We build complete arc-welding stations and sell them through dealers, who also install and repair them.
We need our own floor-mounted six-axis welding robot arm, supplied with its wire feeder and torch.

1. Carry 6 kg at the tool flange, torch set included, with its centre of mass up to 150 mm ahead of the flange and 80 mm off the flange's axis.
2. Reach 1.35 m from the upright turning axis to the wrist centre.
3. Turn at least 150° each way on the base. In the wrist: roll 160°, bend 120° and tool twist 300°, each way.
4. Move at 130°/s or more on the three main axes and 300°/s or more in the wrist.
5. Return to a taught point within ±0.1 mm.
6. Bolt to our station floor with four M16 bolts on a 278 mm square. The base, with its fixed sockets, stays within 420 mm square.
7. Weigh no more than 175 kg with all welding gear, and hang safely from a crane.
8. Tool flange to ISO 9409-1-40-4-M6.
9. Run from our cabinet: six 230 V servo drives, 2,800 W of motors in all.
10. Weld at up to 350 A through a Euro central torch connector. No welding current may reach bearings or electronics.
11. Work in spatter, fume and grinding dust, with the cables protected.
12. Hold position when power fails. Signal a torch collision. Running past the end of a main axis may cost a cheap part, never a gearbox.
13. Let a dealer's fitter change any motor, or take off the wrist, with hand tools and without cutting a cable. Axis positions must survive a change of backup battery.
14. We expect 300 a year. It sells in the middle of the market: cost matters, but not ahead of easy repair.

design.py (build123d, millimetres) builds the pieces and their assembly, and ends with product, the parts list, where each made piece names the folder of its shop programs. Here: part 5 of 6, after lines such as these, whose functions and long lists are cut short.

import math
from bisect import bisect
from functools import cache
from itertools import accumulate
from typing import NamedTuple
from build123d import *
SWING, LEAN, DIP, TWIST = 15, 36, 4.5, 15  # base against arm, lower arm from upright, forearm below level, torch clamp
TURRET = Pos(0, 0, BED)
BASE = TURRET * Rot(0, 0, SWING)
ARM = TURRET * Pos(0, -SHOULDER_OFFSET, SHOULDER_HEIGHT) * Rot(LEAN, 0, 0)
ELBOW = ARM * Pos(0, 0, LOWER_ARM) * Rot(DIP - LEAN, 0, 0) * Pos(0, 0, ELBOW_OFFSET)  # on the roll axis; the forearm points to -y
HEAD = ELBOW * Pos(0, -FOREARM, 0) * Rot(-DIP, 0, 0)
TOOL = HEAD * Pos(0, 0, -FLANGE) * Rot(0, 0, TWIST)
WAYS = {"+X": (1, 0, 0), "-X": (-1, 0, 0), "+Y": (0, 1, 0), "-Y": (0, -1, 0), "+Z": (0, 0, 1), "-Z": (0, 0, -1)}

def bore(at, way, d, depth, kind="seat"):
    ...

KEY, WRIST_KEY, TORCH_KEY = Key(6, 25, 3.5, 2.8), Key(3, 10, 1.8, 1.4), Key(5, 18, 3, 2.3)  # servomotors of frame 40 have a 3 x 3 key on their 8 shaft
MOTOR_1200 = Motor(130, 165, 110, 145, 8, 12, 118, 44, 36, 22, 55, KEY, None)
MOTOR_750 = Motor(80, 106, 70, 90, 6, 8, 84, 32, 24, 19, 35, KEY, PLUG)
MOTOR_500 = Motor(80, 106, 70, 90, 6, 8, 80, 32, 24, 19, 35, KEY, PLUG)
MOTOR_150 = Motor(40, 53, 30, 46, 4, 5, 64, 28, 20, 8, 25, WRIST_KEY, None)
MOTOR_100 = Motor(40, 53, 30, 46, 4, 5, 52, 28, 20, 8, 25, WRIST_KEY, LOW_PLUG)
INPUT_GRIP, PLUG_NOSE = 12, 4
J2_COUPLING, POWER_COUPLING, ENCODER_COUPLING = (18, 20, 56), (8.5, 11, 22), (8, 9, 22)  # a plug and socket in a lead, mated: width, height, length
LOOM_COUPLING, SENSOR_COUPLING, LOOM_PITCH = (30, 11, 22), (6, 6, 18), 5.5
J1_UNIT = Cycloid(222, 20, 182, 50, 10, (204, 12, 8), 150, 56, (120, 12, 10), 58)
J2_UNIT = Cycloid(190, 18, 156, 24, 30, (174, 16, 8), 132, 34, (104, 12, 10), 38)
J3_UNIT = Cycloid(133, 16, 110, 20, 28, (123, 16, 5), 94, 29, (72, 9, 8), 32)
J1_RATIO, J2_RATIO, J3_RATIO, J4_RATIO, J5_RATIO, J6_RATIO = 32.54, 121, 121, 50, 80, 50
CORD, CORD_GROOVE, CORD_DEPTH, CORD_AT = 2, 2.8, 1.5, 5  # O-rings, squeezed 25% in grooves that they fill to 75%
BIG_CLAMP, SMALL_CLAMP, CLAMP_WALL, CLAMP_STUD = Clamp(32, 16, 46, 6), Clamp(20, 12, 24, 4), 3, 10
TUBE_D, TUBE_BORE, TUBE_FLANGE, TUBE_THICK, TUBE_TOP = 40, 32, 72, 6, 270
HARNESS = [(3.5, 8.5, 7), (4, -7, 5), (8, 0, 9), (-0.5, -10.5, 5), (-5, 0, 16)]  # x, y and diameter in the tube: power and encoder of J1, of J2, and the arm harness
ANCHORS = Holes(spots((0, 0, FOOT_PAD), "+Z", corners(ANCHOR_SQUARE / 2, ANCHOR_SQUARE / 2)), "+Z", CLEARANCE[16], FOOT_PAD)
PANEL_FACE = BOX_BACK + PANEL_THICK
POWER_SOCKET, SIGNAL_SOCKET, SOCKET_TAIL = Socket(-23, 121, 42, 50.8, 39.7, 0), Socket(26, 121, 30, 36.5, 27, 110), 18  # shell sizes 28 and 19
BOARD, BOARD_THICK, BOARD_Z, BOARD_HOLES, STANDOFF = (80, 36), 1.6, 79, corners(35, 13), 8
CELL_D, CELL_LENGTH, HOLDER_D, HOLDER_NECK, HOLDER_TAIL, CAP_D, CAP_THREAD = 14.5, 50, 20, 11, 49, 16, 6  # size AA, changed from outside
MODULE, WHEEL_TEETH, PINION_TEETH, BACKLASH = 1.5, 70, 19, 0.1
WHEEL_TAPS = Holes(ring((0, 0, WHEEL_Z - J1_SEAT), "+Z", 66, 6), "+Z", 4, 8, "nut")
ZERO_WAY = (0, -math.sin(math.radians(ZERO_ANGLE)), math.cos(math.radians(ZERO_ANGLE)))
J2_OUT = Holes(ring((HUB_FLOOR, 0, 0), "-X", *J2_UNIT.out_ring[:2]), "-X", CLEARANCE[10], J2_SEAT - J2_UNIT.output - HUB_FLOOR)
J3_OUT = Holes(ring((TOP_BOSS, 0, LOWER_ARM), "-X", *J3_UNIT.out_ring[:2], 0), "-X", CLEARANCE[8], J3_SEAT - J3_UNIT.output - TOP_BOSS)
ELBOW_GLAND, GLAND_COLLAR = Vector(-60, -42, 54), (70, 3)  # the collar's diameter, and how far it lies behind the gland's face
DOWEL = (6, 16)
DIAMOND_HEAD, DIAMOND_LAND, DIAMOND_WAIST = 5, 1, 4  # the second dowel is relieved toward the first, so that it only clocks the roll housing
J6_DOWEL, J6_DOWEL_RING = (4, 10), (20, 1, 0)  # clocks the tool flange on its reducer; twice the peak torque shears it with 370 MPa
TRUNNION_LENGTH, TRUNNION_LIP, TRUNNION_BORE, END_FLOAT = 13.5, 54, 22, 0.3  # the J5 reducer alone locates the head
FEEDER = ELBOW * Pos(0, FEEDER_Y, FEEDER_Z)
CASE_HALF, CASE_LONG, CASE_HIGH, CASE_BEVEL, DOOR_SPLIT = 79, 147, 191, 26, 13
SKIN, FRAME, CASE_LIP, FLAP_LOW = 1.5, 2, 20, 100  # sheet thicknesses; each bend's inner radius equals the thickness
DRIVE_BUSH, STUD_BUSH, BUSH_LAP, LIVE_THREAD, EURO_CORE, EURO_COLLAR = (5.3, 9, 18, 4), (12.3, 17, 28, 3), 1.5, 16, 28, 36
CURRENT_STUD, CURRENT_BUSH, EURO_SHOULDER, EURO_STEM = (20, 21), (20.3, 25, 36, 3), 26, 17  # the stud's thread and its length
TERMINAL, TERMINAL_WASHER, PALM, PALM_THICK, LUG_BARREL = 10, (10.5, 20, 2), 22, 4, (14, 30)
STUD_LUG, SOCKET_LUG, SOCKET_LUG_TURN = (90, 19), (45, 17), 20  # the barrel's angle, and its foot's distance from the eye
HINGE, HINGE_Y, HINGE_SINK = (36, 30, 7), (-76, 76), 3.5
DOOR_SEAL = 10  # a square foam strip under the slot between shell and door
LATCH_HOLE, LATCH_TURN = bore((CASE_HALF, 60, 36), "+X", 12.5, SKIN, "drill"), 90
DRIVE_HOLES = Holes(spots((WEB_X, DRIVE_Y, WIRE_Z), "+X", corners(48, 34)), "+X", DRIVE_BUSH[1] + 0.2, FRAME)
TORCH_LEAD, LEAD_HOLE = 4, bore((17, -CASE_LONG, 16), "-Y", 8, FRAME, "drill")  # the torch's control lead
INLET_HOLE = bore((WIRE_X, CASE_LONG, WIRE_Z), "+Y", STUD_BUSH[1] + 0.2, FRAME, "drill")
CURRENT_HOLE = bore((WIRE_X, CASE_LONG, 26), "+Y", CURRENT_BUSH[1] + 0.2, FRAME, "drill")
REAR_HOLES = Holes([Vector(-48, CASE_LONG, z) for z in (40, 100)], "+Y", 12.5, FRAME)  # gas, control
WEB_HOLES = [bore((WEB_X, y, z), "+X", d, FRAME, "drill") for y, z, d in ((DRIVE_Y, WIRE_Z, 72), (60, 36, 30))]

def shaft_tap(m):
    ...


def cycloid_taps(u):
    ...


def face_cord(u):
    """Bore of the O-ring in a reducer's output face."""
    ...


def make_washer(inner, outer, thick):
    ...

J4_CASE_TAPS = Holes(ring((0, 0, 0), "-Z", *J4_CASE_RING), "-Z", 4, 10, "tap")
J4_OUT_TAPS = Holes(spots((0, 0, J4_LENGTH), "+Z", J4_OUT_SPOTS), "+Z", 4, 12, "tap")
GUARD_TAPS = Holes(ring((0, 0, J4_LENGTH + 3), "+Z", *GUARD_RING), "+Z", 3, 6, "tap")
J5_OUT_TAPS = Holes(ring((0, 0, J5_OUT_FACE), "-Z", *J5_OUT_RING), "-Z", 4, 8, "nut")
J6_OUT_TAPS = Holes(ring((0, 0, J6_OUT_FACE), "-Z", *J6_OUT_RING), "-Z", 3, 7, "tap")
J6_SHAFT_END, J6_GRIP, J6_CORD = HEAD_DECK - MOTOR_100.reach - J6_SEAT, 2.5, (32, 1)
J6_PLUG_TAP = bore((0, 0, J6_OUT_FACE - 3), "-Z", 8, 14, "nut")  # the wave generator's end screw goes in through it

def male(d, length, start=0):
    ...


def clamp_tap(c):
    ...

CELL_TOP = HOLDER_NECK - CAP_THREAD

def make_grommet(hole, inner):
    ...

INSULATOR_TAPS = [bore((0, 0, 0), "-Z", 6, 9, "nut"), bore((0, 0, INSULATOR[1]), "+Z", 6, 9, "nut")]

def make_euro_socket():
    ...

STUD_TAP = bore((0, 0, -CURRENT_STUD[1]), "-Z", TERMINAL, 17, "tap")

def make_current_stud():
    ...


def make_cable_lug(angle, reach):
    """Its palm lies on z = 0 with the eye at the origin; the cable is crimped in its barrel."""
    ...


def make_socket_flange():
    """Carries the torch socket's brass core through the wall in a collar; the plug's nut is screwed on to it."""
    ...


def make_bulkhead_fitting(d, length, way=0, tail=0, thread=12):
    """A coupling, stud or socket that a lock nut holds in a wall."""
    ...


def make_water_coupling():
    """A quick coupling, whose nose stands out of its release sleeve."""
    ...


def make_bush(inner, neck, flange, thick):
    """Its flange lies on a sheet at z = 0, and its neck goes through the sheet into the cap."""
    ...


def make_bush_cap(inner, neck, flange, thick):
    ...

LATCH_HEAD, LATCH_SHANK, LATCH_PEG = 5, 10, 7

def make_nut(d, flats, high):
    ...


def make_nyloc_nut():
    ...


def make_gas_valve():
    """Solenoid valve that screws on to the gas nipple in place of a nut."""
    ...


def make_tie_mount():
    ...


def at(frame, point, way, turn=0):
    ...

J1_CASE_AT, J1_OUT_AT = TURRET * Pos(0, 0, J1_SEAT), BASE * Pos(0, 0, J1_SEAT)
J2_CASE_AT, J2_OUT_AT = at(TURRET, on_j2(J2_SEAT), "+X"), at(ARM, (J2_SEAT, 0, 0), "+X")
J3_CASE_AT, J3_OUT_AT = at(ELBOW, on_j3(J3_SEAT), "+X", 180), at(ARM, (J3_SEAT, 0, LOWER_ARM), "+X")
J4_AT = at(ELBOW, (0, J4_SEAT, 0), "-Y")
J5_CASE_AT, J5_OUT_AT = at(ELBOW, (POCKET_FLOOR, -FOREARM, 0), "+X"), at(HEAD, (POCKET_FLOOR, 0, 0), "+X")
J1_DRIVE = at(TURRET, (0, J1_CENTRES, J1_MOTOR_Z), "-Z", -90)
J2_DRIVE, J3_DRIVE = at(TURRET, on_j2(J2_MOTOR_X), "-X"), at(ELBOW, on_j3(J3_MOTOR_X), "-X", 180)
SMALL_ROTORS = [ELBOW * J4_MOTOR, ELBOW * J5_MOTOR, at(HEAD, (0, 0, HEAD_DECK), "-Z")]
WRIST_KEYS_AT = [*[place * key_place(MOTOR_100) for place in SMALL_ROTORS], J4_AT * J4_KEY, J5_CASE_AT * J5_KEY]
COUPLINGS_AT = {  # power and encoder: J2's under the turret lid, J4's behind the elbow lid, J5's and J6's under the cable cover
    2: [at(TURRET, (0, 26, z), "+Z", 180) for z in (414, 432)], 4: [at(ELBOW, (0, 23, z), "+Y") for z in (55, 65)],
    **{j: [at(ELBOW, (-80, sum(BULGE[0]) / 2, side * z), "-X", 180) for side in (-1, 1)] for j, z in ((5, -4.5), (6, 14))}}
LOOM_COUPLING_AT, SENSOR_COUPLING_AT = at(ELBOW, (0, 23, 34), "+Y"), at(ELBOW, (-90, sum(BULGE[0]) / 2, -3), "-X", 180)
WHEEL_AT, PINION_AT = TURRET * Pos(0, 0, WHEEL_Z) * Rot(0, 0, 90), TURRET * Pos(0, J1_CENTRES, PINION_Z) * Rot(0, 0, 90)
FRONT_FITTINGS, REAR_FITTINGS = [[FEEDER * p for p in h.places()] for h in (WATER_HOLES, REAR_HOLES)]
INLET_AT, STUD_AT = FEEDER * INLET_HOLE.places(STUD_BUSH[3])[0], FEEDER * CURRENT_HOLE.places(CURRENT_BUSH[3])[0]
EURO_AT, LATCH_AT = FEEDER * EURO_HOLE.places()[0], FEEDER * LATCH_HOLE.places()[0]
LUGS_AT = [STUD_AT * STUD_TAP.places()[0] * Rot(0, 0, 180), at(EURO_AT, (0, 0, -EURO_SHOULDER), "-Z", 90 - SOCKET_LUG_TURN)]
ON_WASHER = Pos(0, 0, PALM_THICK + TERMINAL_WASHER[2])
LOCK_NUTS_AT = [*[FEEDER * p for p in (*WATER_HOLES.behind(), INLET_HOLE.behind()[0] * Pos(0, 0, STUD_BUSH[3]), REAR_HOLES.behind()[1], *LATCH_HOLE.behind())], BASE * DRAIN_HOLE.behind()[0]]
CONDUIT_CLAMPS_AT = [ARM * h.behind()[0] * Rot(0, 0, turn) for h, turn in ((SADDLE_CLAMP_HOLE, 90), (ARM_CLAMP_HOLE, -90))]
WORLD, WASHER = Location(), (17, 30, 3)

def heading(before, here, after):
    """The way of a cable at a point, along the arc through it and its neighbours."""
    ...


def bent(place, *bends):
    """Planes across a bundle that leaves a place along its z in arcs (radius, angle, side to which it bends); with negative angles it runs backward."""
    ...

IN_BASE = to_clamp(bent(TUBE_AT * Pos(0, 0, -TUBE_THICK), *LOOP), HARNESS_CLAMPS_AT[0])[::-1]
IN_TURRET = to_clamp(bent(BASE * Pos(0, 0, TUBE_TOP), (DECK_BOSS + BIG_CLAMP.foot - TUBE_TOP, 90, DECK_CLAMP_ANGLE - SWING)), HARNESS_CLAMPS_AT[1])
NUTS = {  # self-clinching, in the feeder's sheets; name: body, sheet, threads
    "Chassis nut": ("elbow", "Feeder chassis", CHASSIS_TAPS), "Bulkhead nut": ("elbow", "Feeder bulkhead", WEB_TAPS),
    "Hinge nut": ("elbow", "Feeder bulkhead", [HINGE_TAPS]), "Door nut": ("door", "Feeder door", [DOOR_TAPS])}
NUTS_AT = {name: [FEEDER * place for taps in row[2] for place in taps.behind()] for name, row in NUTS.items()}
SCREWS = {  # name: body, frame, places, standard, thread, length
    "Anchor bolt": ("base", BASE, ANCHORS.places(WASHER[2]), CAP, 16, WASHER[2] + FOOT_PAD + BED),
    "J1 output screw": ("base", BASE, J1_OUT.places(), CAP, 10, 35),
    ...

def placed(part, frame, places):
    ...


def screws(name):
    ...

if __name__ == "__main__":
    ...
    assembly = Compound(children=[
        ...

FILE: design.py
        *placed(make_bush_cap(*DRIVE_BUSH), FEEDER, DRIVE_HOLES.behind()),  # Drive bush cap
        *placed(make_nyloc_nut(), FEEDER, [p * Pos(0, 0, DRIVE_BUSH[3]) for p in DRIVE_HOLES.behind()]),  # Feed drive nut
        FEEDER * INLET_HOLE.places()[0] * make_bush(*STUD_BUSH),  # Stud bush-1
        FEEDER * INLET_HOLE.behind()[0] * make_bush_cap(*STUD_BUSH),  # Stud bush cap-1
        FEEDER * CURRENT_HOLE.places()[0] * make_bush(*CURRENT_BUSH),  # Current bush-1
        FEEDER * CURRENT_HOLE.behind()[0] * make_bush_cap(*CURRENT_BUSH),  # Current bush cap-1
        FEEDER * WEB_HOLES[1].places()[0] * make_grommet(WEB_HOLES[1], 22),  # Grommet-1
        FEEDER * LEAD_HOLE.places()[0] * make_grommet(LEAD_HOLE, TORCH_LEAD),  # Lead grommet-1
        EURO_AT * make_euro_socket(),  # Torch socket-1
        EURO_AT * make_socket_flange(),  # Socket flange-1
        FRONT_FITTINGS[0] * make_water_coupling(),  # Cold water coupling-1
        FRONT_FITTINGS[1] * make_water_coupling(),  # Hot water coupling-1
        INLET_AT * make_bulkhead_fitting(18, 24, 3, 120, LIVE_THREAD),  # Wire inlet-1
        STUD_AT * make_current_stud(),  # Current stud-1
        FEEDER * CURRENT_HOLE.behind()[0] * Pos(0, 0, CURRENT_BUSH[3]) * make_nut(CURRENT_STUD[0], 30, 10),  # Stud nut-1
        LUGS_AT[0] * make_cable_lug(*STUD_LUG),  # Stud lug-1
        LUGS_AT[1] * make_cable_lug(*SOCKET_LUG),  # Socket lug-1
        *placed(make_washer(*TERMINAL_WASHER), WORLD, [place * Pos(0, 0, PALM_THICK) for place in LUGS_AT]),  # Terminal washer
        LUGS_AT[1] * ON_WASHER * make_nut(TERMINAL, 16, 8.4),  # Terminal nut-1
        REAR_FITTINGS[0] * make_bulkhead_fitting(16, 22, 4),  # Gas nipple-1
        REAR_FITTINGS[1] * make_bulkhead_fitting(19, 16),  # Control socket-1
        FEEDER * REAR_HOLES.behind()[0] * make_gas_valve(),  # Gas valve-1
        *placed(make_nut(12, 18, 6), WORLD, LOCK_NUTS_AT),  # Lock nut
        at(FEEDER, (-46, -CASE_LONG, 44), "-Y") * make_tie_mount(),  # Tie mount-1
        *screws("Anchor bolt"),  # Anchor bolt
        *screws("J1 output screw"),  # J1 output screw
        *screws("Tube screw"),  # Tube screw
        *screws("Panel screw"),  # Panel screw
        *screws("Socket screw"),  # Socket screw
        *screws("Board screw"),  # Board screw
        *screws("Battery screw"),  # Battery screw
        *screws("Earth screw"),  # Earth screw
        *screws("Main earth screw"),  # Main earth screw
        *screws("J1 case screw"),  # J1 case screw
        *screws("Wheel screw"),  # Wheel screw
        *screws("J1 gear screw"),  # J1 gear screw
        *screws("J1 motor screw"),  # J1 motor screw
        *screws("Turret lid screw"),  # Turret lid screw
        *screws("J2 case screw"),  # J2 case screw
        *screws("J2 motor screw"),  # J2 motor screw
        *screws("J2 gear screw"),  # J2 gear screw
        *screws("Shoulder cap screw"),  # Shoulder cap screw
        *screws("Zero plate screw"),  # Zero plate screw
        *screws("Neck screw"),  # Neck screw
        *screws("Stop blade screw"),  # Stop blade screw
        *screws("Stop pin screw"),  # Stop pin screw
        *screws("Arm stop bolt"),  # Arm stop bolt
        *screws("Buffer screw"),  # Buffer screw
        *screws("J2 output screw"),  # J2 output screw
        *screws("J3 output screw"),  # J3 output screw
        *screws("Cover clamp screw"),  # Cover clamp screw
        *screws("Arm clamp screw"),  # Arm clamp screw
        *screws("Transport screw"),  # Transport screw
        *screws("Elbow clamp screw"),  # Elbow clamp screw
        *screws("Hose cover screw"),  # Hose cover screw
        *screws("J3 case screw"),  # J3 case screw
        *screws("J3 motor screw"),  # J3 motor screw
        *screws("J3 gear screw"),  # J3 gear screw
        *screws("Elbow cap screw"),  # Elbow cap screw
        *screws("Elbow lid screw"),  # Elbow lid screw
        *screws("Roll housing screw"),  # Roll housing screw
        *screws("J4 case screw"),  # J4 case screw
        *screws("Post screw"),  # Post screw
        *screws("J4 motor screw"),  # J4 motor screw
        *screws("J4 motor set screw"),  # J4 motor set screw
        *screws("J4 input set screw"),  # J4 input set screw
        *screws("Guard screw"),  # Guard screw
        *screws("Forearm clamp screw"),  # Forearm clamp screw
        *screws("J4 output screw"),  # J4 output screw
        *screws("J5 case screw"),  # J5 case screw
        *screws("J5 plate screw"),  # J5 plate screw
        *screws("J5 motor screw"),  # J5 motor screw
        *screws("J5 motor set screw"),  # J5 motor set screw
        *screws("J5 input set screw"),  # J5 input set screw
        *screws("Ribbon clamp screw"),  # Ribbon clamp screw
        *screws("Cable cover screw"),  # Cable cover screw
        *screws("Belt cover screw"),  # Belt cover screw
        *screws("J5 output screw"),  # J5 output screw
        *screws("Trunnion screw"),  # Trunnion screw
        *screws("J6 case screw"),  # J6 case screw
        *screws("J6 motor screw"),  # J6 motor screw
        *screws("Head lid screw"),  # Head lid screw
        *screws("Nose plate screw"),  # Nose plate screw
        *screws("J6 end screw"),  # J6 end screw
        *screws("J6 plug"),  # J6 plug
        *screws("J6 output screw"),  # J6 output screw
        *screws("Adapter screw"),  # Adapter screw
        *screws("Sensor screw"),  # Sensor screw
        *screws("Clamp screw"),  # Clamp screw
        *screws("Bracket screw"),  # Bracket screw
        *screws("Insulator screw"),  # Insulator screw
        *screws("Chassis screw"),  # Chassis screw
        *screws("Front screw"),  # Front screw
        *screws("Rear screw"),  # Rear screw
        *screws("Feed drive screw"),  # Feed drive screw
        *screws("Torch socket screw"),  # Torch socket screw
        *screws("Terminal screw"),  # Terminal screw
        *screws("Shell screw"),  # Shell screw
        *screws("Hinge screw"),  # Hinge screw
        *screws("Door screw"),  # Door screw
        *screws("Foot screw"),  # Foot screw
    ])

    # ------------------------------------------------------------ pieces
    BLUE, BLACK, STEEL = "#1f3ab8 paint", "#1c1c1e paint", "blackened steel"
    # The foundry stress-relieves the iron and brings the A356 to T6 before machining; covers and lids are bedded in liquid sealant
    IRON, ALLOY, BAR = "cast iron", "aluminium A356", "aluminium 6061-T6"

    def made(name, material, finish):
        return {name: {"folder": name.lower().replace(" ", "_"), "material": material, "finish": finish}}

    def bought(name, what, finish, material, grams, threads=None):
        return {name: {"bought": what, "finish": finish, "material": material, "grams": grams} | ({"threads": threads} if threads else {})}

    def motor(name, what, m, grams, brake="24 V brake"):
        parts = (("stator", "black paint", "steel"), ("rotor", "steel", "steel"), ("brake", "dark grey paint", "steel"), ("encoder", "#b3261e plastic", "PBT-GF30"))
        return {k: v for (part, finish, material), g in zip(parts, grams)
                for k, v in bought(f"{name} {part}", what + f", with {brake} and absolute encoder", finish, material, g, shaft_tap(m).threads() if part == "rotor" else None).items()}

    def unit(what, *parts):
        return {k: v for name, grams, *taps in parts for k, v in bought(name, what, BLUE if name == "J1 reducer case" else STEEL if "case" in name else "steel", "steel", grams, [t for h in taps for t in h.threads()]).items()}

    def o_rings(name, u):
        return {f"{name} case ring": {"bought": f"ORING {u.pilot - 2 * CORD_DEPTH:g}x{CORD}"}, f"{name} face ring": {"bought": f"ORING {face_cord(u):g}x{CORD}"}}

    SENSOR, TORCH, FEED = "torch collision sensor with break contact 24 V", "MIG robot torch 350 A, 22 degrees", "four-roll wire feed drive 24 V 80 W"
    EURO, LATCH = "Euro central torch socket with insulating flange and plug nut", "quarter-turn wing latch M12 with friction brake"
    pieces = {}

    for entry in (
        made("Base", IRON, BLUE), made("Turret", "ductile iron", BLUE),
        *[made(name, ALLOY, BLUE) for name in ("Shoulder cap", "Lower arm", "Elbow housing", "Elbow cap", "Roll housing", "Forearm", "Cable cover", "Belt cover", "Wrist head")],
        *[made(name, "aluminium 5052-H32", BLUE) for name in ("Turret lid", "Hose cover", "Elbow lid")],
        made("Connector plate", "mild steel S235", "zinc steel"), made("J4 motor plate", "mild steel S235", "zinc steel"), made("J5 motor plate", "mild steel S235", "zinc steel"),
        made("Nose plate", "steel DC01", "zinc steel"), made("Pressure ring", "stainless steel 304", "steel"),
        made("Zero plate", "brass C260", "brass"), made("Backup board", "FR4", "green plastic"), made("Head lid", BAR, BLUE),
        made("Cable tube", "steel C45", STEEL), made("Trunnion", "steel C45", STEEL), made("Tool flange", "steel C45", STEEL),
        made("J1 wheel", "case-hardening steel 16MnCr5", "steel"), made("J1 pinion", "case-hardening steel 16MnCr5", "steel"),
        made("J1 stop blade", "structural steel S355", STEEL), made("J2 stop pin", "structural steel S355", BLUE), made("Stop buffer", "PA6 cast", "black plastic"),
        *[made(name, "phenolic laminate", "black plastic") for name in ("Torch bush", "Insulating key")],
        *[made(name, BAR, "aluminium") for name in ("J4 pulley", "Small pulley", "Motor post", "Sensor adapter", "Torch clamp")],
        *[made(name, "acetal (POM)", "white plastic") for name in ("Guard tube", "Ribbon cup")], made("Loom bracket", "mild steel S235", "zinc steel"),
        made("Feeder spacer", "aluminium 5052-H32", "aluminium"), made("Feeder bracket", "mild steel S235", BLACK), made("Feeder chassis", "mild steel S235", BLACK),
        made("Feeder bulkhead", "steel DC01", BLACK), made("Feeder shell", "steel DC01", "#2a2a30 paint"), made("Feeder door", "steel DC01", "#8c2019 paint"),
        motor("J1", "AC servomotor 750 W 3000 rpm 2.4 N m, 4500 rpm at most", MOTOR_750, (1650, 750, 500, 100)),
        motor("J2", "AC servomotor 1200 W 2000 rpm 5.7 N m, 3500 rpm at most", MOTOR_1200, (4600, 1800, 1350, 250), "24 V brake of 8 N m"),
        motor("J3", "AC servomotor 500 W 2000 rpm 2.4 N m, 3500 rpm at most", MOTOR_500, (1550, 700, 500, 100)),
        motor("J4", "AC servomotor 150 W 3000 rpm 0.48 N m, 6000 rpm at most", MOTOR_150, (360, 115, 160, 30)),
        motor("Wrist", "AC servomotor 100 W 3000 rpm 0.32 N m, 5000 rpm at most", MOTOR_100, (270, 90, 160, 30)),
        unit("hollow cycloidal reducer, flange 222, 32.54:1, 490 N m", ("J1 reducer case", 6600), ("J1 reducer carrier", 7300, cycloid_taps(J1_UNIT)), ("J1 centre gear", 700, WHEEL_TAPS)),
        unit("cycloidal reducer, flange 190, 121:1, 600 N m", ("J2 reducer case", 3300), ("J2 reducer carrier", 5600, cycloid_taps(J2_UNIT)), ("J2 input gear", 300)),
        unit("cycloidal reducer, flange 133, 121:1, 245 N m", ("J3 reducer case", 1450), ("J3 reducer carrier", 2350, cycloid_taps(J3_UNIT)), ("J3 input gear", 160)),
        unit("hollow strain wave reducer size 20, 50:1, 25 N m, crossed roller bearing", ("J4 reducer case", 650, J4_CASE_TAPS), ("J4 flexspline", 470, J4_OUT_TAPS, GUARD_TAPS), ("J4 wave generator", 230)),
        unit("strain wave reducer size 17, 80:1, 19 N m, crossed roller bearing", ("J5 reducer case", 260), ("J5 flexspline", 150, J5_OUT_TAPS), ("J5 wave generator", 50)),
        unit("strain wave reducer size 14, 50:1, 7 N m, crossed roller bearing", ("J6 reducer case", 190), ("J6 flexspline", 90, J6_OUT_TAPS, J6_PLUG_TAP), ("J6 wave generator", 35)),
        o_rings("J1", J1_UNIT), o_rings("J2", J2_UNIT), o_rings("J3", J3_UNIT),
        *[bought(f"Bearing {which} ring", "ball bearing 6810-2RS C3 50 x 65 x 7", "steel", "steel", 26) for which in ("outer", "inner")],
        *[bought(name, f"shaft seal {size} NBR", "black rubber", "rubber NBR", 9) for name, size in (("Tube seal", "40 x 52 x 7"), ("Motor seal", "36 x 52 x 7"), ("J3 motor seal", "30 x 45 x 7"), ("J6 motor seal", "8 x 30 x 7"))],
        *[bought(f"J{k} belt", f"toothed belt HTD {length}-5M-9", "black rubber", "rubber CR", grams) for k, length, grams in ((4, 250, 9), (5, 390, 14))],
        *[bought(name, f"parallel key DIN 6885 A {k.size} x {k.size} x {k.length}", "steel", "steel", grams) for name, k, grams in (("Key", KEY, 7), ("Wrist key", WRIST_KEY, 0.7), ("Torch key", TORCH_KEY, 3.3))],
        bought("J2 washer", "hardened thick washer DIN 7349 M10", BLUE, "steel", 13), bought("J3 washer", "hardened thick washer DIN 7349 M8", BLUE, "steel", 9),
        {"J6 case ring": {"bought": f"ORING {J6_CORD[0]}x{J6_CORD[1]}"}},
        {"Anchor washer": {"bought": "ISO7089 M16"}, "Standoff": {"bought": f"STANDOFF M3x{STANDOFF}"}, "Dowel": {"bought": f"ISO2338 {DOWEL[0]}x{DOWEL[1]}"}},
        bought("J6 dowel", f"hardened dowel pin DIN 6325 {J6_DOWEL[0]} m6 x {J6_DOWEL[1]}", "steel", "steel", 1),
        bought("Diamond pin", f"hardened diamond locating pin, shank ground to {DOWEL[0]} r6, head {DIAMOND_HEAD} d9, {DOWEL[1]} long", "steel", "steel", 3),
        {"Lock nut": {"bought": "ISO4035 M12x1.5"}, "Tube ring": {"bought": f"ORING {TUBE_D - 2 * CORD_DEPTH:g}x{CORD}"}},
        {name: {"bought": f"CLINCH M{taps[0].d}"} for name, (*_, taps) in NUTS.items()},
        bought("Sensor socket", "panel socket M12 x 1.5 with keyed angled plug, 24 V", "black plastic", "PA6", 14, male(12, 8)),
        bought("Harness bush", "split multi-cable grommet insert 32", "black rubber", "rubber NBR", 8), bought("Earth terminal", "ring terminal M5, 4 mm2", "steel", "copper", 2),
        bought("Grease nipple", "grease nipple DIN 71412 A M8", BLUE, "steel", 7, male(8, 7)), bought("Drain plug", "sealing screw M8 x 7 with bonded seal", BLUE, "steel", 6, male(8, 7)),
        bought("Conduit gland", "conduit gland M32 x 1.5", "black plastic", "PA6", 35, male(32, 12)),
        bought("Power socket", "keyed flange socket, shell 28, 600 V, 7 poles of 23 A and 24 of 13 A, earth on the shell", "aluminium", "aluminium", 130),
        bought("Signal socket", "keyed flange socket, shell 19, 55 poles, 50 V 5 A", "aluminium", "aluminium", 60),
        bought("Power plug", "keyed motor plug with latch, 6 poles, 250 V 15 A", "black plastic", "PA6", 3), bought("Encoder plug", "keyed encoder plug with latch, 7 poles, 30 V 1 A", "black plastic", "PA6", 3),
        *[bought(name, "keyed inline plug and socket with latch, " + what, "white plastic", "PA6", grams) for name, what, grams in (
            ("J2 connector", "6 poles, 600 V 23 A", 28), ("Power connector", "6 poles, 250 V 5 A", 3), ("Encoder connector", "8 poles, 30 V 1 A", 2),
            ("Loom connector", "12 poles of 250 V 5 A and 18 of 30 V 1 A", 11), ("Sensor connector", "2 poles, 30 V 1 A", 1))],
        *[bought(f"Wrist {name} plug", f"low keyed {name} plug with latch for flat cable, {what}", "black plastic", "PA6", 1.5) for name, what in (("power", "6 poles, 250 V 3 A"), ("encoder", "7 poles, 30 V 1 A"))],
        bought("Loom bush", f"split multi-cable grommet insert {SMALL_CLAMP.bore}", "black rubber", "rubber NBR", 4), bought("Coil sleeve", "extruded PE tube 54 x 1.5, cut to 160", "white plastic", "HDPE", 38),
        bought("Ribbon bush", f"split flat-cable grommet insert {TRUNNION_BORE}", "black rubber", "rubber NBR", 3), bought("Ribbon clamp", "hinged flat-cable clamp with rubber liner", "black plastic", "PA6", 3),
        bought("Slip washer", "PTFE washer 26 x 60 x 0.5", "white plastic", "PTFE", 2.5),
        bought("Harness clamp", "hinged cable clamp 32 with stud M6", "black plastic", "PA6-GF30", 16, male(BIG_CLAMP.thread, CLAMP_STUD)),
        *[bought(name, f"hinged cable clamp {c.bore} with boss M{c.thread}", "black plastic", "PA6-GF30", grams, clamp_tap(c).threads()) for name, c, grams in (("Conduit clamp", BIG_CLAMP, 14), ("Cable clamp", SMALL_CLAMP, 5))],
        bought("Tube liner", "flanged plastic bush 30 x 32 x 12", "white plastic", "POM", 2),
        bought("Drain fitting", "push-in fitting M8 for tube 8", "brass", "brass", 14, male(8, 7)), bought("Drain coupling", "self-closing bulkhead coupling M12 x 1.5 for tube 8", "brass", "brass", 38, male(12, 12)),
        bought("Encoder battery", "lithium cell ER14505 3.6 V", "#5b3c9e plastic", "steel", 19),
        *[bought(name, "panel holder for one AA cell, with screw cap and two leads", "black plastic", "PA6", grams,
                 [{"male": name == "Battery cap", "d": CAP_D, "pitch": 1, "from": [0, 0, HOLDER_NECK], "to": [0, 0, CELL_TOP]}]) for name, grams in (("Battery holder", 13), ("Battery cap", 6))],
        bought("Grommet", "cable grommet 22 x 30 x 2", "black rubber", "rubber EPDM", 3), bought("Lead grommet", "cable grommet 4 x 8 x 2", "black rubber", "rubber EPDM", 0.6),
        {"Feed drive nut": {"bought": "ISO7040 M5"}},
        bought("Sensor body", SENSOR, "aluminium", "aluminium", 380), bought("Sensor boot", SENSOR, "black rubber", "aluminium", 50), bought("Sensor stem", SENSOR, "steel", "steel", 90),
        bought("Sensor band", SENSOR, "steel", "steel", 7),
        bought("Sensor plug", "two-pole inline plug", "white plastic", "PA6", 5), bought("Cable tie", "cable tie 4 mm", "black plastic", "PA6", 1),
        bought("Torch body", TORCH, "black plastic", "brass", 520), bought("Tip holder", TORCH, "brass", "brass", 55), bought("Gas nozzle", TORCH, "steel", "copper", 45),
        bought("Torch sleeve", "bend protector for torch cable", "black rubber", "rubber EPDM", 30),
        bought("Insulator", "standoff insulator 20 x 25 M6", "black plastic", "bakelite", 18, sum((h.threads() for h in INSULATOR_TAPS), [])),
        *[bought(name, "hinge 36 x 30", "black plastic", "PA6-GF30", 6) for name in ("Fixed leaf", "Door leaf")], bought("Feeder foot", "case foot 20 x 16", "black plastic", "PA6", 5),
        bought("Feed drive", FEED, "dark grey paint", "aluminium", 1500), bought("Feed roll", FEED, "steel", "steel", 55),
        bought("Torch socket", EURO, "brass", "brass", 225, male(TERMINAL, EURO_STEM, EURO_SHOULDER)), bought("Socket flange", EURO, "black plastic", "PA6-GF30", 45),
        *[bought(f"{name} bush{part}", f"insulating bush with cap washer for M{d}, 1 kV", "#d8d2a0 plastic", "PA6-GF30", 2) for name, d in (("Drive", 5), ("Stud", 12), ("Current", CURRENT_STUD[0])) for part in ("", " cap")],
        bought("Current stud", "welding current socket 350 A M20 x 1.5, tapped for its lug", "black plastic", "brass", 140, male(*CURRENT_STUD) + STUD_TAP.threads()),
        *[bought(name, f"tubular cable lug 50 mm2 with M10 ring terminal, angled {lug[0]} degrees", "steel", "copper", 30) for name, lug in (("Stud lug", STUD_LUG), ("Socket lug", SOCKET_LUG))],
        {"Stud nut": {"bought": "ISO4035 M20x1.5"}, "Terminal washer": {"bought": f"ISO7089 M{TERMINAL}"}, "Terminal nut": {"bought": f"ISO4032 M{TERMINAL}"}},
        bought("Latch housing", LATCH, "black plastic", "zinc", 12, male(12, LATCH_SHANK)), bought("Latch wing", LATCH, "black plastic", "zinc", 20), bought("Latch cam", LATCH, "zinc steel", "steel", 6),
        *[bought(name, what + " M12 x 1.5", finish, "brass", grams, male(12, LIVE_THREAD if name == "Wire inlet" else 12)) for name, what, finish, grams in (
            ("Cold water coupling", "blue quick coupling", "#2b46a8 plastic", 30), ("Hot water coupling", "red quick coupling", "#a8281e plastic", 30),
            ("Wire inlet", "wire conduit inlet", "brass", 85), ("Gas nipple", "gas hose nipple", "brass", 35), ("Control socket", "four-pole control socket 24 V", "aluminium", 25))],
        bought("Gas valve", "solenoid gas valve 24 V 5 W", "black plastic", "brass", 110, bore((0, 0, 0), "-Z", 12, 12, "nut").threads()),
        bought("Tie mount", "self-adhesive cable tie mount 28 x 28", "#d8d2a0 plastic", "PA6", 3),
        bought("Door seal", f"self-adhesive EPDM foam strip {DOOR_SEAL} x {DOOR_SEAL}, cut to {2 * (CASE_LONG - FRAME)}", "black rubber", "rubber EPDM", 4),
    ):
        pieces |= entry
    PAINTED = ("J2 output screw", "J3 output screw", "Shoulder cap screw", "Elbow cap screw", "Hose cover screw", "J4 output screw",
               "Neck screw", "Transport screw", "Cover clamp screw", "Arm clamp screw", "Forearm clamp screw")
    PLATED = ("Front screw", "Rear screw", "Shell screw")
    for name, (*_, standard, d, length) in SCREWS.items():
        pieces[name] = {"bought": f"{standard} M{d}x{length}", "finish": BLUE if name in PAINTED else "zinc steel" if name in PLATED else STEEL}
    pieces["Anchor bolt"]["hosted"] = True  # they go into the bed of the welding station

    # ------------------------------------------------------------ bodies and joints
    def copies(*names):
        """Copy names from "Piece-2", a screw's name, a piece with one copy, or (piece, count)."""
        out = []
        for name in names:
            name, count = name if isinstance(name, tuple) else (name, len(SCREWS[name][2] if name in SCREWS else NUTS_AT.get(name, [name])))
            out += [name] if name not in pieces else [f"{name}-{k + 1}" for k in range(count)]
        return out

    def housed(name, k=1):
        return [f"{name} {part}-{k}" for part in ("stator", "brake", "encoder")]

    J2_WASHERS, J3_WASHERS = copies(("J2 washer", len(J2_OUT.at))), copies(("J3 washer", len(J3_OUT.at)))
    WRIST_CONNECTORS = ["Power connector-2", "Power connector-3", "Encoder connector-3", "Encoder connector-4", "Sensor connector"]
    FEEDER_PARTS = ["Feeder spacer", "Feeder bracket", ("Insulator", 4), "Feeder chassis", "Feeder bulkhead", "Door seal", "Feeder shell", ("Fixed leaf", 2), ("Feeder foot", 4), "Feed drive", ("Feed roll", 4),
                    ("Feed drive nut", 4), ("Drive bush", 4), ("Drive bush cap", 4), "Stud bush", "Stud bush cap", "Grommet", "Lead grommet", "Torch socket", "Socket flange",
                    "Current bush", "Current bush cap", "Stud nut", "Stud lug", "Socket lug", ("Terminal washer", 2), "Terminal nut",
                    "Cold water coupling", "Hot water coupling", "Wire inlet", "Current stud", "Gas nipple", "Control socket", "Gas valve", ("Lock nut", 4), "Tie mount"]
    bodies = {
        "base": ["Base", ("Anchor washer", 4), "Connector plate", "Power socket", "Signal socket", ("Standoff", 4), "Backup board", "Battery holder", "Battery cap", "Encoder battery",
                 "Drain fitting", "Drain coupling", "Lock nut-6", "Cable tube", "Tube ring", ("Tube liner", 2), "Harness clamp-1", "Harness bush-1", "Earth terminal", "J1 reducer carrier", "J1 face ring"],
        "turret": ["Turret", "J1 reducer case", "J1 case ring", "Bearing outer ring-1", "Tube seal", ("Motor seal", 2), *housed("J1"), *housed("J2"), "Turret lid", "Zero plate",
                   "Grease nipple-1", ("Drain plug", 2), "Conduit gland-1", "J2 reducer case", "J2 case ring", "Shoulder cap", "J1 stop blade", "J2 stop pin",
                   "Harness clamp-2", "Harness bush-2", "Power plug-1", "Encoder plug-1", "J2 connector", "Encoder connector-1"],
        "J1 gear": ["J1 centre gear", "J1 wheel", "Bearing inner ring-1"],
        "J1 rotor": ["J1 rotor", "J1 pinion", "Key-3"],
        "J2 rotor": ["J2 rotor", "J2 input gear", "Key-1"],
        "lower arm": ["Lower arm", "Hose cover", "J2 reducer carrier", "J2 face ring", "J3 reducer carrier", "J3 face ring", "Grease nipple-2", "Grease nipple-3",
                      *J2_WASHERS, *J3_WASHERS, ("Conduit clamp", 2), "Stop buffer"],
        "elbow": ["Elbow housing", "J3 reducer case", "J3 case ring", "J3 motor seal", "Drain plug-3", *housed("J3"), "Elbow cap", "Elbow lid", "Conduit gland-2", "Roll housing", "J4 reducer case", "J4 belt",
                  ("Motor post", 4), "J4 motor plate", *housed("J4"), "Dowel-2", "Diamond pin", "Loom bracket", "Cable clamp-1", "Loom bush-1", "Loom connector",
                  "Power plug-2", "Encoder plug-2", "Power connector-1", "Encoder connector-2", *FEEDER_PARTS],
        "J3 rotor": ["J3 rotor", "J3 input gear", "Key-2"],
        "J4 rotor": ["J4 rotor", "Small pulley-1", "Wrist key-1"],
        "J4 input": ["J4 wave generator", "J4 pulley", "Wrist key-4"],
        "forearm": ["Forearm", "J4 flexspline", "Guard tube", "Coil sleeve", "Cable clamp-2", "Loom bush-2", "Sensor socket", "J5 motor plate", *housed("Wrist", 1), "J5 belt", "J5 reducer case", "Bearing outer ring-2",
                    "Wrist power plug-1", "Wrist encoder plug-1", "Ribbon cup", "Ribbon clamp", "Cable cover", "Belt cover", *WRIST_CONNECTORS],
        "J5 rotor": ["Wrist rotor-1", "Small pulley-2", "Wrist key-2"],
        "J5 input": ["J5 wave generator", "Small pulley-3", "Wrist key-5"],
        "head": ["Wrist head", "J5 flexspline", "Pressure ring", "Trunnion", "Bearing inner ring-2", "Head lid", "Nose plate", *housed("Wrist", 2), "J6 motor seal", "J6 reducer case", "J6 case ring",
                 "Wrist power plug-2", "Wrist encoder plug-2", "Ribbon bush", "Slip washer"],
        "J6 rotor": ["Wrist rotor-2", "J6 wave generator", "Wrist key-3"],
        "tool": ["Tool flange", "J6 flexspline", "J6 dowel", "Dowel-1", "Sensor adapter", "Sensor body", "Sensor boot", "Sensor band", "Sensor stem", "Torch clamp", "Torch key", "Sensor plug", "Cable tie",
                 "Torch bush", "Insulating key", "Torch body", "Torch sleeve", "Tip holder", "Gas nozzle"],
        "door": ["Feeder door", ("Door leaf", 2), "Latch housing", "Lock nut-5"],
        "latch": ["Latch wing", "Latch cam"],
    }
    bodies = {body: copies(*names, *[name for name, row in (SCREWS | NUTS).items() if row[0] == body]) for body, names in bodies.items()}

    def point(frame, p=(0, 0, 0)):
        return [round(v, 4) for v in (frame * Pos(p)).position]

    def toward(frame, way):
        return [round(v, 6) for v in (frame * Pos(WAYS.get(way, way))).position - frame.position]

    def hinge(name, on, moves, frame, way="+Z", travel=None, pose=0):
        return {"name": name, "type": "hinge", "on": on, "moves": moves, "at": point(frame), "axis": toward(frame, way)} | ({"range": [v - pose for v in travel]} if travel else {})

    # Travel counts from turret ahead, lower arm upright, forearm square to it, wrist straight; with J2 the forearm points more than 220 below and above level.
    # J3 ends downward before the wrist meets the turret, and upward before the elbow's conduit meets the lower arm.
    # These are the ranges of the bare arm: the controller narrows them for the torch hose and keeps the tool out of the turret
    joints = [
        hinge("J1", "base", "turret", J1_CASE_AT, "+Z", (-170, 170), -SWING),
        hinge("J2", "turret", "lower arm", J2_CASE_AT, "+Z", (-90, 155), LEAN),
        hinge("J3", "lower arm", "elbow", J3_CASE_AT, "+Z", (-140, 68), DIP - LEAN),
        hinge("J4", "elbow", "forearm", J4_AT, "+Z", (-180, 180)),
        hinge("J5", "forearm", "head", HEAD, "+X", (-140, 140), 90 - DIP),
        hinge("J6", "head", "tool", TOOL, "+Z", (-360, 360), TWIST),
        hinge("J1 gear", "turret", "J1 gear", WHEEL_AT), hinge("J1 rotor", "turret", "J1 rotor", PINION_AT),
        hinge("J2 rotor", "turret", "J2 rotor", J2_DRIVE, "-Z"), hinge("J3 rotor", "elbow", "J3 rotor", J3_DRIVE, "-Z"),
        hinge("J4 input", "elbow", "J4 input", J4_AT), hinge("J4 rotor", "elbow", "J4 rotor", SMALL_ROTORS[0]),
        hinge("J5 input", "forearm", "J5 input", J5_CASE_AT), hinge("J5 rotor", "forearm", "J5 rotor", SMALL_ROTORS[1]),
        hinge("J6 rotor", "head", "J6 rotor", SMALL_ROTORS[2], "-Z"),
        hinge("door", "elbow", "door", FEEDER * Pos(DOOR_SPLIT, 0, CASE_HIGH + HINGE[2]), "-Y", (0, 180)) | {"after": {"latch": LATCH_TURN}, "holds_by": "hand"},
        hinge("latch", "door", "latch", LATCH_AT, "+Z", (0, LATCH_TURN)) | {"holds_by": copies("Latch wing", "Latch housing")},
    ]
    stops = [{"joint": joint, "at": angle - pose, "between": copies(*pair)} for joint, angle, pose, *pair in (
        ("J1", -171.5, -SWING, "J1 stop blade", "Base"), ("J1", 171.5, -SWING, "J1 stop blade", "Base"),
        ("J2", -92.6, LEAN, "J2 stop pin", "Lower arm"), ("J2", 157.5, LEAN, "J2 stop pin", "Lower arm"),
        ("J3", -141.7, DIP - LEAN, "Stop buffer", "Elbow housing"), ("J3", 70.7, DIP - LEAN, "Stop buffer", "Elbow housing"),
        ("door", 0, 0, "Feeder door", "Feeder chassis"), ("door", 180, 0, "Door leaf-1", "Fixed leaf-1"),
        ("latch", 0, 0, "Latch wing", "Latch housing"), ("latch", LATCH_TURN, 0, "Latch wing", "Latch housing"))]

    def reduced(follows, drive, ratio, *between):
        return {"follows": follows, "drive": drive, "ratio": ratio, "between": copies(*between), "unit": True}

    couples = [
        reduced("J1 gear", "J1", -J1_RATIO, "J1 centre gear", "J1 reducer carrier"),
        {"follows": "J1 rotor", "drive": "J1 gear", "ratio": -WHEEL_TEETH / PINION_TEETH, "between": copies("J1 pinion", "J1 wheel")},
        reduced("J2 rotor", "J2", J2_RATIO, "J2 input gear", "J2 reducer carrier"),
        reduced("J3 rotor", "J3", -J3_RATIO, "J3 input gear", "J3 reducer carrier"),
        reduced("J4 input", "J4", -J4_RATIO, "J4 wave generator", "J4 flexspline"),
        {"follows": "J4 rotor", "drive": "J4 input", "between": copies("Small pulley-1", "J4 pulley"), "belt": "J4 belt-1"},
        reduced("J5 input", "J5", -J5_RATIO, "J5 wave generator", "J5 flexspline"),
        {"follows": "J5 rotor", "drive": "J5 input", "between": ["Small pulley-2", "Small pulley-3"], "belt": "J5 belt-1"},
        reduced("J6 rotor", "J6", -J6_RATIO, "J6 wave generator", "J6 flexspline"),
    ]
    # Rated and peak torque: motor x ratio x efficiency (0.8 cycloidal, 0.7 strain wave), or the reducer's limit where that is lower.
    # The seals of the hollow J4 unit drag 0.36 N m at its input: (0.48 x 36/20 x 0.97 - 0.36) x 50 x 0.8 leaves 19 N m, and 340 degrees a second take 5100 rpm.
    drives = [{"joint": joint, "by": [f"{name} stator-{k}", f"{name} rotor-{k}"], "rated": rated, "peak": peak, "speed": speed, "brake": True} for joint, name, k, rated, peak, speed in (
        ("J1", "J1", 1, 230, 690, 150), ("J2", "J2", 1, 550, 1500, 160), ("J3", "J3", 1, 230, 610, 170),
        ("J4", "J4", 1, 18, 54, 340), ("J5", "Wrist", 1, 18, 43, 340), ("J6", "Wrist", 2, 7, 23, 520))]
    joins = [[*copies(a, b), how] for a, b, how in (
        *[(f"Standoff-{k}", "Connector plate", "press") for k in (1, 2, 3, 4)],
        ("Bearing outer ring-1", "Turret", "glue"), ("Bearing inner ring-1", "J1 centre gear", "press"), ("Bearing inner ring-2", "Trunnion", "press"), ("Bearing outer ring-2", "Forearm", "glue"),  # retaining compound
        ("Tube seal", "Turret", "press"), ("Motor seal-1", "Turret", "press"), ("Motor seal-2", "Turret", "press"), ("J3 motor seal", "Elbow housing", "press"), ("J6 motor seal", "Wrist head", "press"),
        *[(nut, sheet, "press") for name, (_, sheet, _) in NUTS.items() for nut in copies(name)],
        *[pair for k in (1, 2) for pair in ((f"Harness bush-{k}", f"Harness clamp-{k}", "press"), (f"Tube liner-{k}", "Cable tube", "press"))],
        ("Dowel-2", "Elbow housing", "press"), ("Diamond pin", "Elbow housing", "press"),
        *[(f"Loom bush-{k}", f"Cable clamp-{k}", "press") for k in (1, 2)], ("Coil sleeve", "Guard tube", "press"),
        ("Ribbon bush", "Trunnion", "press"), ("Slip washer", "Trunnion", "press"), ("Ribbon cup", "Forearm", "press"),
        ("J6 dowel", "Tool flange", "press"), ("Dowel-1", "Tool flange", "press"), ("Torch clamp", "Sensor stem", "clamp"),
        ("Torch clamp", "Torch bush", "clamp"), ("Torch bush", "Torch body", "clamp"), ("Torch sleeve", "Torch body", "press"),
        ("Cable tie", "Torch clamp", "tie"), ("Cable tie", "Sensor plug", "tie"), ("Tie mount", "Feeder chassis", "glue"), ("Door seal", "Feeder bulkhead", "glue"))]

    # ------------------------------------------------------------ order of assembly
    def put(*names, way=None, frame=TURRET, travel=60):
        return {"put": [n for name in names for n in ([name] if name[0] == "@" else copies(name))]} | ({"from": toward(frame, way), "travel": travel} if way else {})

    def drive_in(*names, travel=0):
        return [put(name, way="+Z", frame=SCREWS[name][1] * SCREWS[name][2][0], travel=travel or SCREWS[name][5] + 12) for name in names]

    def singly(step):
        return [step | {"put": [copy]} for copy in step["put"]]

    def clinch(name):
        return [put(nut, way="+Z", frame=place, travel=20) for nut, place in zip(copies(name), NUTS_AT[name])]

    def laid(name, how="opened"):
        return put(name) | {"in_place": how}

    def group(name, *steps):
        return {"group": name, "steps": list(steps)}

    def whole(name, k=1):
        return put(*housed(name, k), f"{name} rotor-{k}")

    def wrist_key(k):
        return put(f"Wrist key-{k}", way="+X", frame=WRIST_KEYS_AT[k - 1], travel=10)

    def belt_motor(j, name, k, *more):
        frame = SMALL_ROTORS[k - 1]
        return group(f"{j} motor", whole(name), put(f"{j} motor plate", way="+Z", frame=frame), *drive_in(f"{j} motor screw"),
                     wrist_key(k), put(f"Small pulley-{k}", way="+Z", frame=frame), *drive_in(f"{j} motor set screw"), *more)

    def led(name, frame, *moves):
        return put(name) | {"path": [toward(frame, move) for move in moves]}

    def reducer(j, *more):
        return group(f"{j} reducer", put(f"{j} reducer case", f"{j} reducer carrier", "J1 centre gear" if j == "J1" else f"{j} input gear"), laid(f"{j} case ring"), laid(f"{j} face ring"), *more)

    def strain_wave(j, way, frame):
        return put(f"{j} reducer case", f"{j} flexspline", f"{j} wave generator", way=way, frame=frame, travel=110)

    # The wrist loom is threaded through the guard tube before its contacts go into their housings. As the wrist goes on, a cord draws its end to the empty motor window,
    # where it is latched in the forearm's clamp. To take the wrist off: part the connectors under the cable cover and undo that clamp's screw.
    order = [
        put("Base"), put("Earth terminal", way="-Z", travel=150), *drive_in("Main earth screw", travel=150), put("Drain fitting", way="-Z", travel=150),
        put("Harness clamp-1", way="-Z", travel=150), laid("Harness bush-1"),
        group("tube", put("Cable tube"), laid("Tube ring"), put("Tube liner-1", way="-Z", travel=30), put("Tube liner-2", way="+Z", travel=30)),
        reducer("J1", put("J1 wheel", way="+Z"), *drive_in("Wheel screw"), put("Bearing outer ring-1", "Bearing inner ring-1", way="+Z", travel=30)),
        group("turret", put("Turret"), put("Tube seal", way="-Z", travel=80), put("@J1 reducer", way="-Z", travel=80), *drive_in("J1 case screw"),
              put("J1 stop blade", way="+Y"), put("J2 stop pin", way="-X", travel=100), *drive_in("Stop blade screw", "Stop pin screw")),
        put("@turret", way="+Z", travel=80), *drive_in("J1 output screw"), put("@tube", way="-Z", travel=290), *drive_in("Tube screw"),
        led("Harness clamp-2", TURRET, (0, 0, 20), (-50, 100, 0), (0, 0, 200)), laid("Harness bush-2"), put("Motor seal-1", way="+Z", travel=200),
        group("J1 motor", whole("J1"), put("Key-3", way="+X", frame=J1_DRIVE, travel=20), put("J1 pinion", way="-Z"), *drive_in("J1 gear screw", travel=60)),
        put("@J1 motor", way="+Z", travel=260), *drive_in("J1 motor screw"), *[led(f"{name} plug-1", TURRET, (12, 0, 0), (0, -20, 0), (0, 0, 130)) for name in ("Power", "Encoder")],
        put("Motor seal-2", way="+X", travel=200), reducer("J2"), put("@J2 reducer", way="-X", travel=110), *drive_in("J2 case screw"),
        group("J2 motor", whole("J2"), put("Key-1", way="+X", frame=J2_DRIVE, travel=20)),
        put("@J2 motor", way="+X", travel=240), *drive_in("J2 motor screw", "J2 gear screw"), *singly(put("J2 connector", "Encoder connector-1", way="+Z")),
        put("Grease nipple-1", way="-X"), put("Drain plug-1", way="+X"), put("Drain plug-2", way="+Z"), put("Conduit gland-1", way="-X"), *drive_in("Neck screw"),
        group("arm", put("Lower arm"), *drive_in("Arm stop bolt"), put("Stop buffer", way="+X", travel=32), *drive_in("Buffer screw"),
              led("Conduit clamp-2", ARM, (-4, 0, 0), (0, 0, 45), (-120, 0, 0)), *drive_in("Arm clamp screw", "Transport screw")),
        put("@arm", way="-X"), put(*J2_WASHERS, way="-X", travel=110), *drive_in("J2 output screw"), put("Zero plate", way=ZERO_WAY), *drive_in("Zero plate screw"),
        reducer("J3"), group("J3 motor", whole("J3"), put("Key-2", way="+X", frame=J3_DRIVE, travel=20)),
        belt_motor("J4", "J4", 1), group("loom clamp", put("Loom bracket"), put("Cable clamp-1", way="+Z", frame=ELBOW), *drive_in("Elbow clamp screw")),
        group("roll drive", put("Roll housing"), strain_wave("J4", "+Z", J4_AT), *drive_in("J4 case screw"), wrist_key(4), put("J4 pulley", way="+Y", frame=ELBOW), *drive_in("J4 input set screw"),
              put("Guard tube", way="-Y", frame=ELBOW, travel=110), *drive_in("Guard screw"),
              put(("Motor post", 4), way="+Y", frame=ELBOW), put("@J4 motor", way="+Y", frame=ELBOW), laid("J4 belt", "threaded"), put("@loom clamp", way="+Y", frame=ELBOW), *drive_in("Post screw"),
              laid("Loom bush-1"), put("Coil sleeve", way="-Y", frame=ELBOW)),
        group("elbow", put("Elbow housing"), put("J3 motor seal", way="+X", travel=160), put("@J3 reducer", way="-X", travel=90), *drive_in("J3 case screw"),
              put("@J3 motor", way="+X", travel=190), *drive_in("J3 motor screw", "J3 gear screw"),
              led("Power plug-2", ELBOW, (0, 0, 40), (0, 70, 0)), led("Encoder plug-2", ELBOW, (0, 0, 8), (40, 0, 0)),
              put("Dowel-2", "Diamond pin", way="-Y", frame=ELBOW, travel=20),
              put("@roll drive", way="-Y", frame=ELBOW, travel=160), *drive_in("Roll housing screw"),
              led("Loom connector", ELBOW, (0, 0, 20), (0, 50, 0)), put("Power connector-1", "Encoder connector-2", way="+Y", frame=ELBOW),
              put("Conduit gland-2", way="-X", travel=40), put("Drain plug-3", way="+Y", frame=ELBOW)),
        put("@elbow", way="+X"), put(*J3_WASHERS, way="-X"), *drive_in("J3 output screw"), put("Grease nipple-2", "Grease nipple-3", way="-X", travel=100),
        belt_motor("J5", "Wrist", 2, put("Wrist power plug-1", "Wrist encoder plug-1", way="-Y", frame=ELBOW, travel=20)),
        group("trunnion", put("Trunnion"), put("Bearing outer ring-2", "Bearing inner ring-2", way="+X", travel=40)),
        group("head", put("Wrist head"), put("J6 motor seal", way="+Z", travel=120), put("Nose plate", way="-Y", travel=20), *drive_in("Nose plate screw")),
        group("J6 reducer", strain_wave("J6", None, HEAD), laid("J6 case ring")),
        group("flange", put("Tool flange"), put("J6 dowel", way="+Z", travel=30), put("Dowel-1", way="-Z")),
        group("wrist", put("Forearm"), led("Cable clamp-2", ELBOW, (0, 0, 2), (0, -50, 0), (-80, 0, 0)), *drive_in("Forearm clamp screw"), put("Sensor socket", way="+Z", frame=ELBOW),
              put("@head", way="-Y", frame=ELBOW, travel=120), strain_wave("J5", "+Z", J5_CASE_AT), put("Pressure ring", way="-X", travel=100), *drive_in("J5 case screw", "J5 output screw"),
              whole("Wrist", 2) | {"from": toward(HEAD, "+Z"), "travel": 140}, *drive_in("J6 motor screw"), put("Wrist power plug-2", way="-X"), led("Wrist encoder plug-2", HEAD, (-4.5, 0, 0), (0, 0, 30)),
              put("@trunnion", way="-X"), *drive_in("Trunnion screw"), laid("Ribbon bush"), *singly(put("Slip washer", "Ribbon cup", "Ribbon clamp", way="-X", travel=30)), *drive_in("Ribbon clamp screw"),
              led("Wrist key-3", WRIST_KEYS_AT[2], (6, 0, 0), (0, 0, 50)), put("@J6 reducer", way="-Z"), *drive_in("J6 case screw", "J6 end screw", "J6 plug", travel=40),
              put("@flange", way="-Z"), *drive_in("J6 output screw"),
              wrist_key(5), put("Small pulley-3", way="+X"), *drive_in("J5 input set screw")),
        put("@wrist", way="-Y", frame=ELBOW, travel=200), *singly(*drive_in("J4 output screw")), laid("Loom bush-2"),
        put("@J5 motor", way="+X", travel=140), laid("J5 belt", "threaded"), *drive_in("J5 plate screw"), put(*WRIST_CONNECTORS, way="-X", travel=20),
        group("connectors", put("Connector plate"), put(("Standoff", 4), way="+Y", frame=BASE, travel=20), put("Power socket", "Signal socket", "Battery holder", "Drain coupling", way="+Y", frame=BASE),
              put("Lock nut-6", way="-Y", frame=BASE, travel=20), *drive_in("Socket screw", "Earth screw", "Battery screw"), put("Backup board", way="-Y", frame=BASE), *drive_in("Board screw")),
        put("@connectors", way="+Y", frame=BASE), *drive_in("Panel screw"), *singly(put("Encoder battery", "Battery cap", way="+Y", frame=BASE)),
        group("hose cover", put("Hose cover"), put("Conduit clamp-1", way="+Z", frame=CONDUIT_CLAMPS_AT[0], travel=20), *drive_in("Cover clamp screw")),
        put("Turret lid", way="+Z", travel=160), put("Shoulder cap", way="+X"), led("@hose cover", ARM, (-6, 0, 0), (0, 0, -90), (-90, 0, 0)), put("Elbow cap", way="+X"), put("Elbow lid", way="+Y", frame=ELBOW),
        put("Head lid", way="+Z"), put("Cable cover", way="-X"), put("Belt cover", way="+X"),
        *drive_in("Turret lid screw", "Shoulder cap screw", "Hose cover screw", "Elbow cap screw", "Elbow lid screw", "Head lid screw", "Cable cover screw", "Belt cover screw"),
        group("bracket", put("Feeder bracket"), put(("Insulator", 4), way="+Z", frame=ELBOW), *drive_in("Insulator screw")),
        put("Feeder spacer", way="+Z", frame=ELBOW), put("@bracket", way="+Z", frame=ELBOW), *drive_in("Bracket screw"),
        group("chassis", put("Feeder chassis"), *clinch("Chassis nut"), put(("Feeder foot", 4), way="-Z", frame=FEEDER), *drive_in("Foot screw"),
              put("Cold water coupling", "Hot water coupling", way="-Y", frame=FEEDER), put("Lock nut-1", "Lock nut-2", way="+Y", frame=FEEDER, travel=20),
              put("Stud bush", "Current bush", way="+Y", frame=FEEDER, travel=20), put("Stud bush cap", "Current bush cap", way="-Y", frame=FEEDER, travel=20),
              put("Current stud", "Gas nipple", "Control socket", way="+Y", frame=FEEDER), put("Stud nut", "Lock nut-4", "Gas valve", way="-Y", frame=FEEDER, travel=20),
              *singly(put("Stud lug", "Terminal washer-1", way="-Y", frame=FEEDER, travel=40)), *drive_in("Terminal screw"),
              put("Torch socket", "Socket flange", way="-Y", frame=FEEDER), *drive_in("Torch socket screw"),
              *singly(put("Socket lug", "Terminal washer-2", "Terminal nut", way="+Y", frame=FEEDER, travel=40)),
              put("Tie mount", way="-Y", frame=FEEDER), laid("Lead grommet")),
        put("@chassis", way="+Z", frame=FEEDER), *drive_in("Chassis screw"),
        put("Wire inlet", way="+Y", frame=FEEDER, travel=150), put("Lock nut-3", way="-Y", frame=FEEDER, travel=140),
        group("feed drive", put("Feeder bulkhead"), *clinch("Bulkhead nut"), *clinch("Hinge nut"), put(("Drive bush", 4), way="+X", travel=20), put(("Drive bush cap", 4), way="-X", travel=40),
              put("Feed drive", way="+X", travel=90), *singly(put(("Feed roll", 4), way="+X", travel=30)), *drive_in("Feed drive screw"), put(("Feed drive nut", 4), way="-X", travel=90), laid("Grommet"),
              put("Door seal", way="+X", travel=30)),
        put("@feed drive", way="+Z", frame=FEEDER, travel=200), *drive_in("Front screw", "Rear screw"),
        put("Feeder shell", way=(-1, 0, 1), frame=FEEDER), *drive_in("Shell screw"),
        group("door", put("Feeder door"), *clinch("Door nut"), put("Latch housing", "Latch wing", way="+X", travel=30), *singly(put("Lock nut-5", "Latch cam", way="-X", travel=30))),
        led("@door", FEEDER, (0, 0, 12), (90, 0, 90)),
        *[put(f"Fixed leaf-{k}", f"Door leaf-{k}", way="+Z", frame=FEEDER) for k in (1, 2)], *drive_in("Hinge screw", "Door screw"),
        put("Sensor adapter", way="-Z"), *drive_in("Adapter screw"),
        put("Sensor body", "Sensor boot", "Sensor band", "Sensor stem", way="-Z"), *drive_in("Sensor screw"), put("Torch key-1", way="-X", frame=TOOL, travel=20),
        group("torch", put("Torch body", "Tip holder", "Gas nozzle"), put("Insulating key", way="-X", frame=TOOL, travel=20), put("Torch bush", way="+Z", travel=120)),
        put("Torch clamp", way="-Z"), put("@torch", way="-Z", travel=120), *drive_in("Clamp screw"),
        put("Torch sleeve", way="+Z"), put("Sensor plug", way="+Z", travel=4), laid("Cable tie", "tied"),
        *[led(f"Anchor {part}-{k}", BASE, (0, 0, 60), (2 * p.X, 2 * p.Y, 0)) for part in ("washer", "bolt") for k, p in enumerate(ANCHORS.at, 1)],
    ]

    # ------------------------------------------------------------ cables
    # Supplies, all from the cabinet by the two base sockets, each fused or current-limited there; its stop buttons take the drives' torque off and drop the brakes.
    # The sockets differ in shell, insert and keyway, so that neither lead fits the other's.
    #   Motor phases, 230 V from six servo drives; power socket, one cable a motor: J1 4.4 A (13 peak) and J2 7 A (21) on six 23 A poles,
    #     J3 3.5 A (10), J4 1.3 A (4), J5 and J6 0.9 A (3) on twelve 13 A poles.
    #   Brakes, 24 V from the drives' brake outputs: J2 0.7 A, J1 and J3 0.4 A, J4 to J6 0.25 A; twelve 13 A poles, and a pair in each motor's power cable.
    #   Encoders, 5 V 0.1 A each and an RS-485 pair; signal socket, one cable an encoder. 3.6 V from the battery by the backup board's fuse and diodes keeps their turns.
    #   Collision sensor, 24 V 10 mA break contact on the safety input; signal socket, by the arm harness, the wrist loom and the socket on the forearm.
    #   Feed motor 24 V 3.5 A, gas valve 24 V 0.2 A and inching contact 24 V 10 mA from the welding supply by the control socket; welding current to 350 A by the current stud, 50 mm2 of cable and the torch hose.
    #   Protective earth comes in the power cable to the main earth screw in the base, and goes on in each motor's cable.
    # J1, J3, J5 and J6 are plugged at the motor; J2 and J4 have leads, with inline connectors under a lid. The wrist loom is plugged behind the elbow lid and under the cable cover.
    FRAMES = {"base": BASE, "turret": TURRET, "lower arm": ARM, "elbow": ELBOW, "forearm": ELBOW, "head": HEAD, "tool": TOOL}

    def on(body, *points, frame=None):
        """Points of a cable's way on one body: (x, y, z), or (x, y, z, way) where it runs straight into a plug or bore."""
        frame = frame or FRAMES[body]
        return [[body, point(frame, p[:3]), toward(frame, p[3]) if len(p) > 3 else None] for p in points]

    def cable(d, finish, *ways):
        through = sum(ways, [])
        for three in zip(through[:1] + through, through, through[1:] + through[-1:]):
            three[1][2] = three[1][2] or [round(v, 3) for v in heading(*[Vector(p[1]) for p in three])]
        return {"d": d, "finish": finish, "through": through}

    def socket_tail(s, dx, dz, way="-Y"):
        return on("base", (s.x + dx, PANEL_FACE - SOCKET_TAIL, s.z + dz, way))

    def plugged(body, place, m, which):
        return on(body, *([(0, 0, m.plug.height, "-Z")] if m.plug else []), (0, 0, 0, "-Z"), frame=place * m.outlet(which).location)

    def strand(body, planes, x, y, z=0):
        return [p for plane in planes for p in on(body, (x, y, z, "+Z"), frame=plane.location)]

    def in_coupling(body, place, size, side, radius=0, across=0):
        """A cable's end in an inline connector, on the side of the supply (-1) or of the load (1). With a radius, it makes a quarter turn outside."""
        half, axis = size[2] / 2, place * Rot(0, 90, 0)
        planes = [Plane(axis).offset(side * (half - PLUG_NOSE)), *bent(axis * Pos(0, 0, side * half), *[(radius, side * 90, 0)] * bool(radius))]
        return strand(body, planes[::side], 0, across)

    def coupled(body, j, which, side, radius=0):
        return in_coupling(body, COUPLINGS_AT[j][which], ENCODER_COUPLING if which else J2_COUPLING if j == 2 else POWER_COUPLING, side, radius)

    def through_j1(k):
        (x, y, _), half = HARNESS[k], BIG_CLAMP.width / 2
        return strand("base", IN_BASE[:1], x, y, -half) + strand("base", IN_BASE, x, y) + strand("turret", IN_TURRET, x, y) + strand("turret", IN_TURRET[-1:], x, y, half)

    def in_clamp(k):
        """The conduit's straight run, upward, through one of its clamps on the lower arm."""
        side = (1, -1)[Plane(ARM.inverse() * CONDUIT_CLAMPS_AT[k]).x_dir.Z < 0]
        return on("lower arm", *[(end * side * BIG_CLAMP.width / 2, 0, BIG_CLAMP.foot, (side, 0, 0)) for end in (-1, 1)], frame=CONDUIT_CLAMPS_AT[k])

    def branch(dy, dz):
        """From the inner end of the elbow's gland."""
        return on("elbow", (ELBOW_GLAND.X + 12, ELBOW_GLAND.Y + dy, ELBOW_GLAND.Z + dz, "+X"))

    def loom_end(k, side):
        return in_coupling("elbow", LOOM_COUPLING_AT, LOOM_COUPLING, side, 16, (2 - k) * LOOM_PITCH)
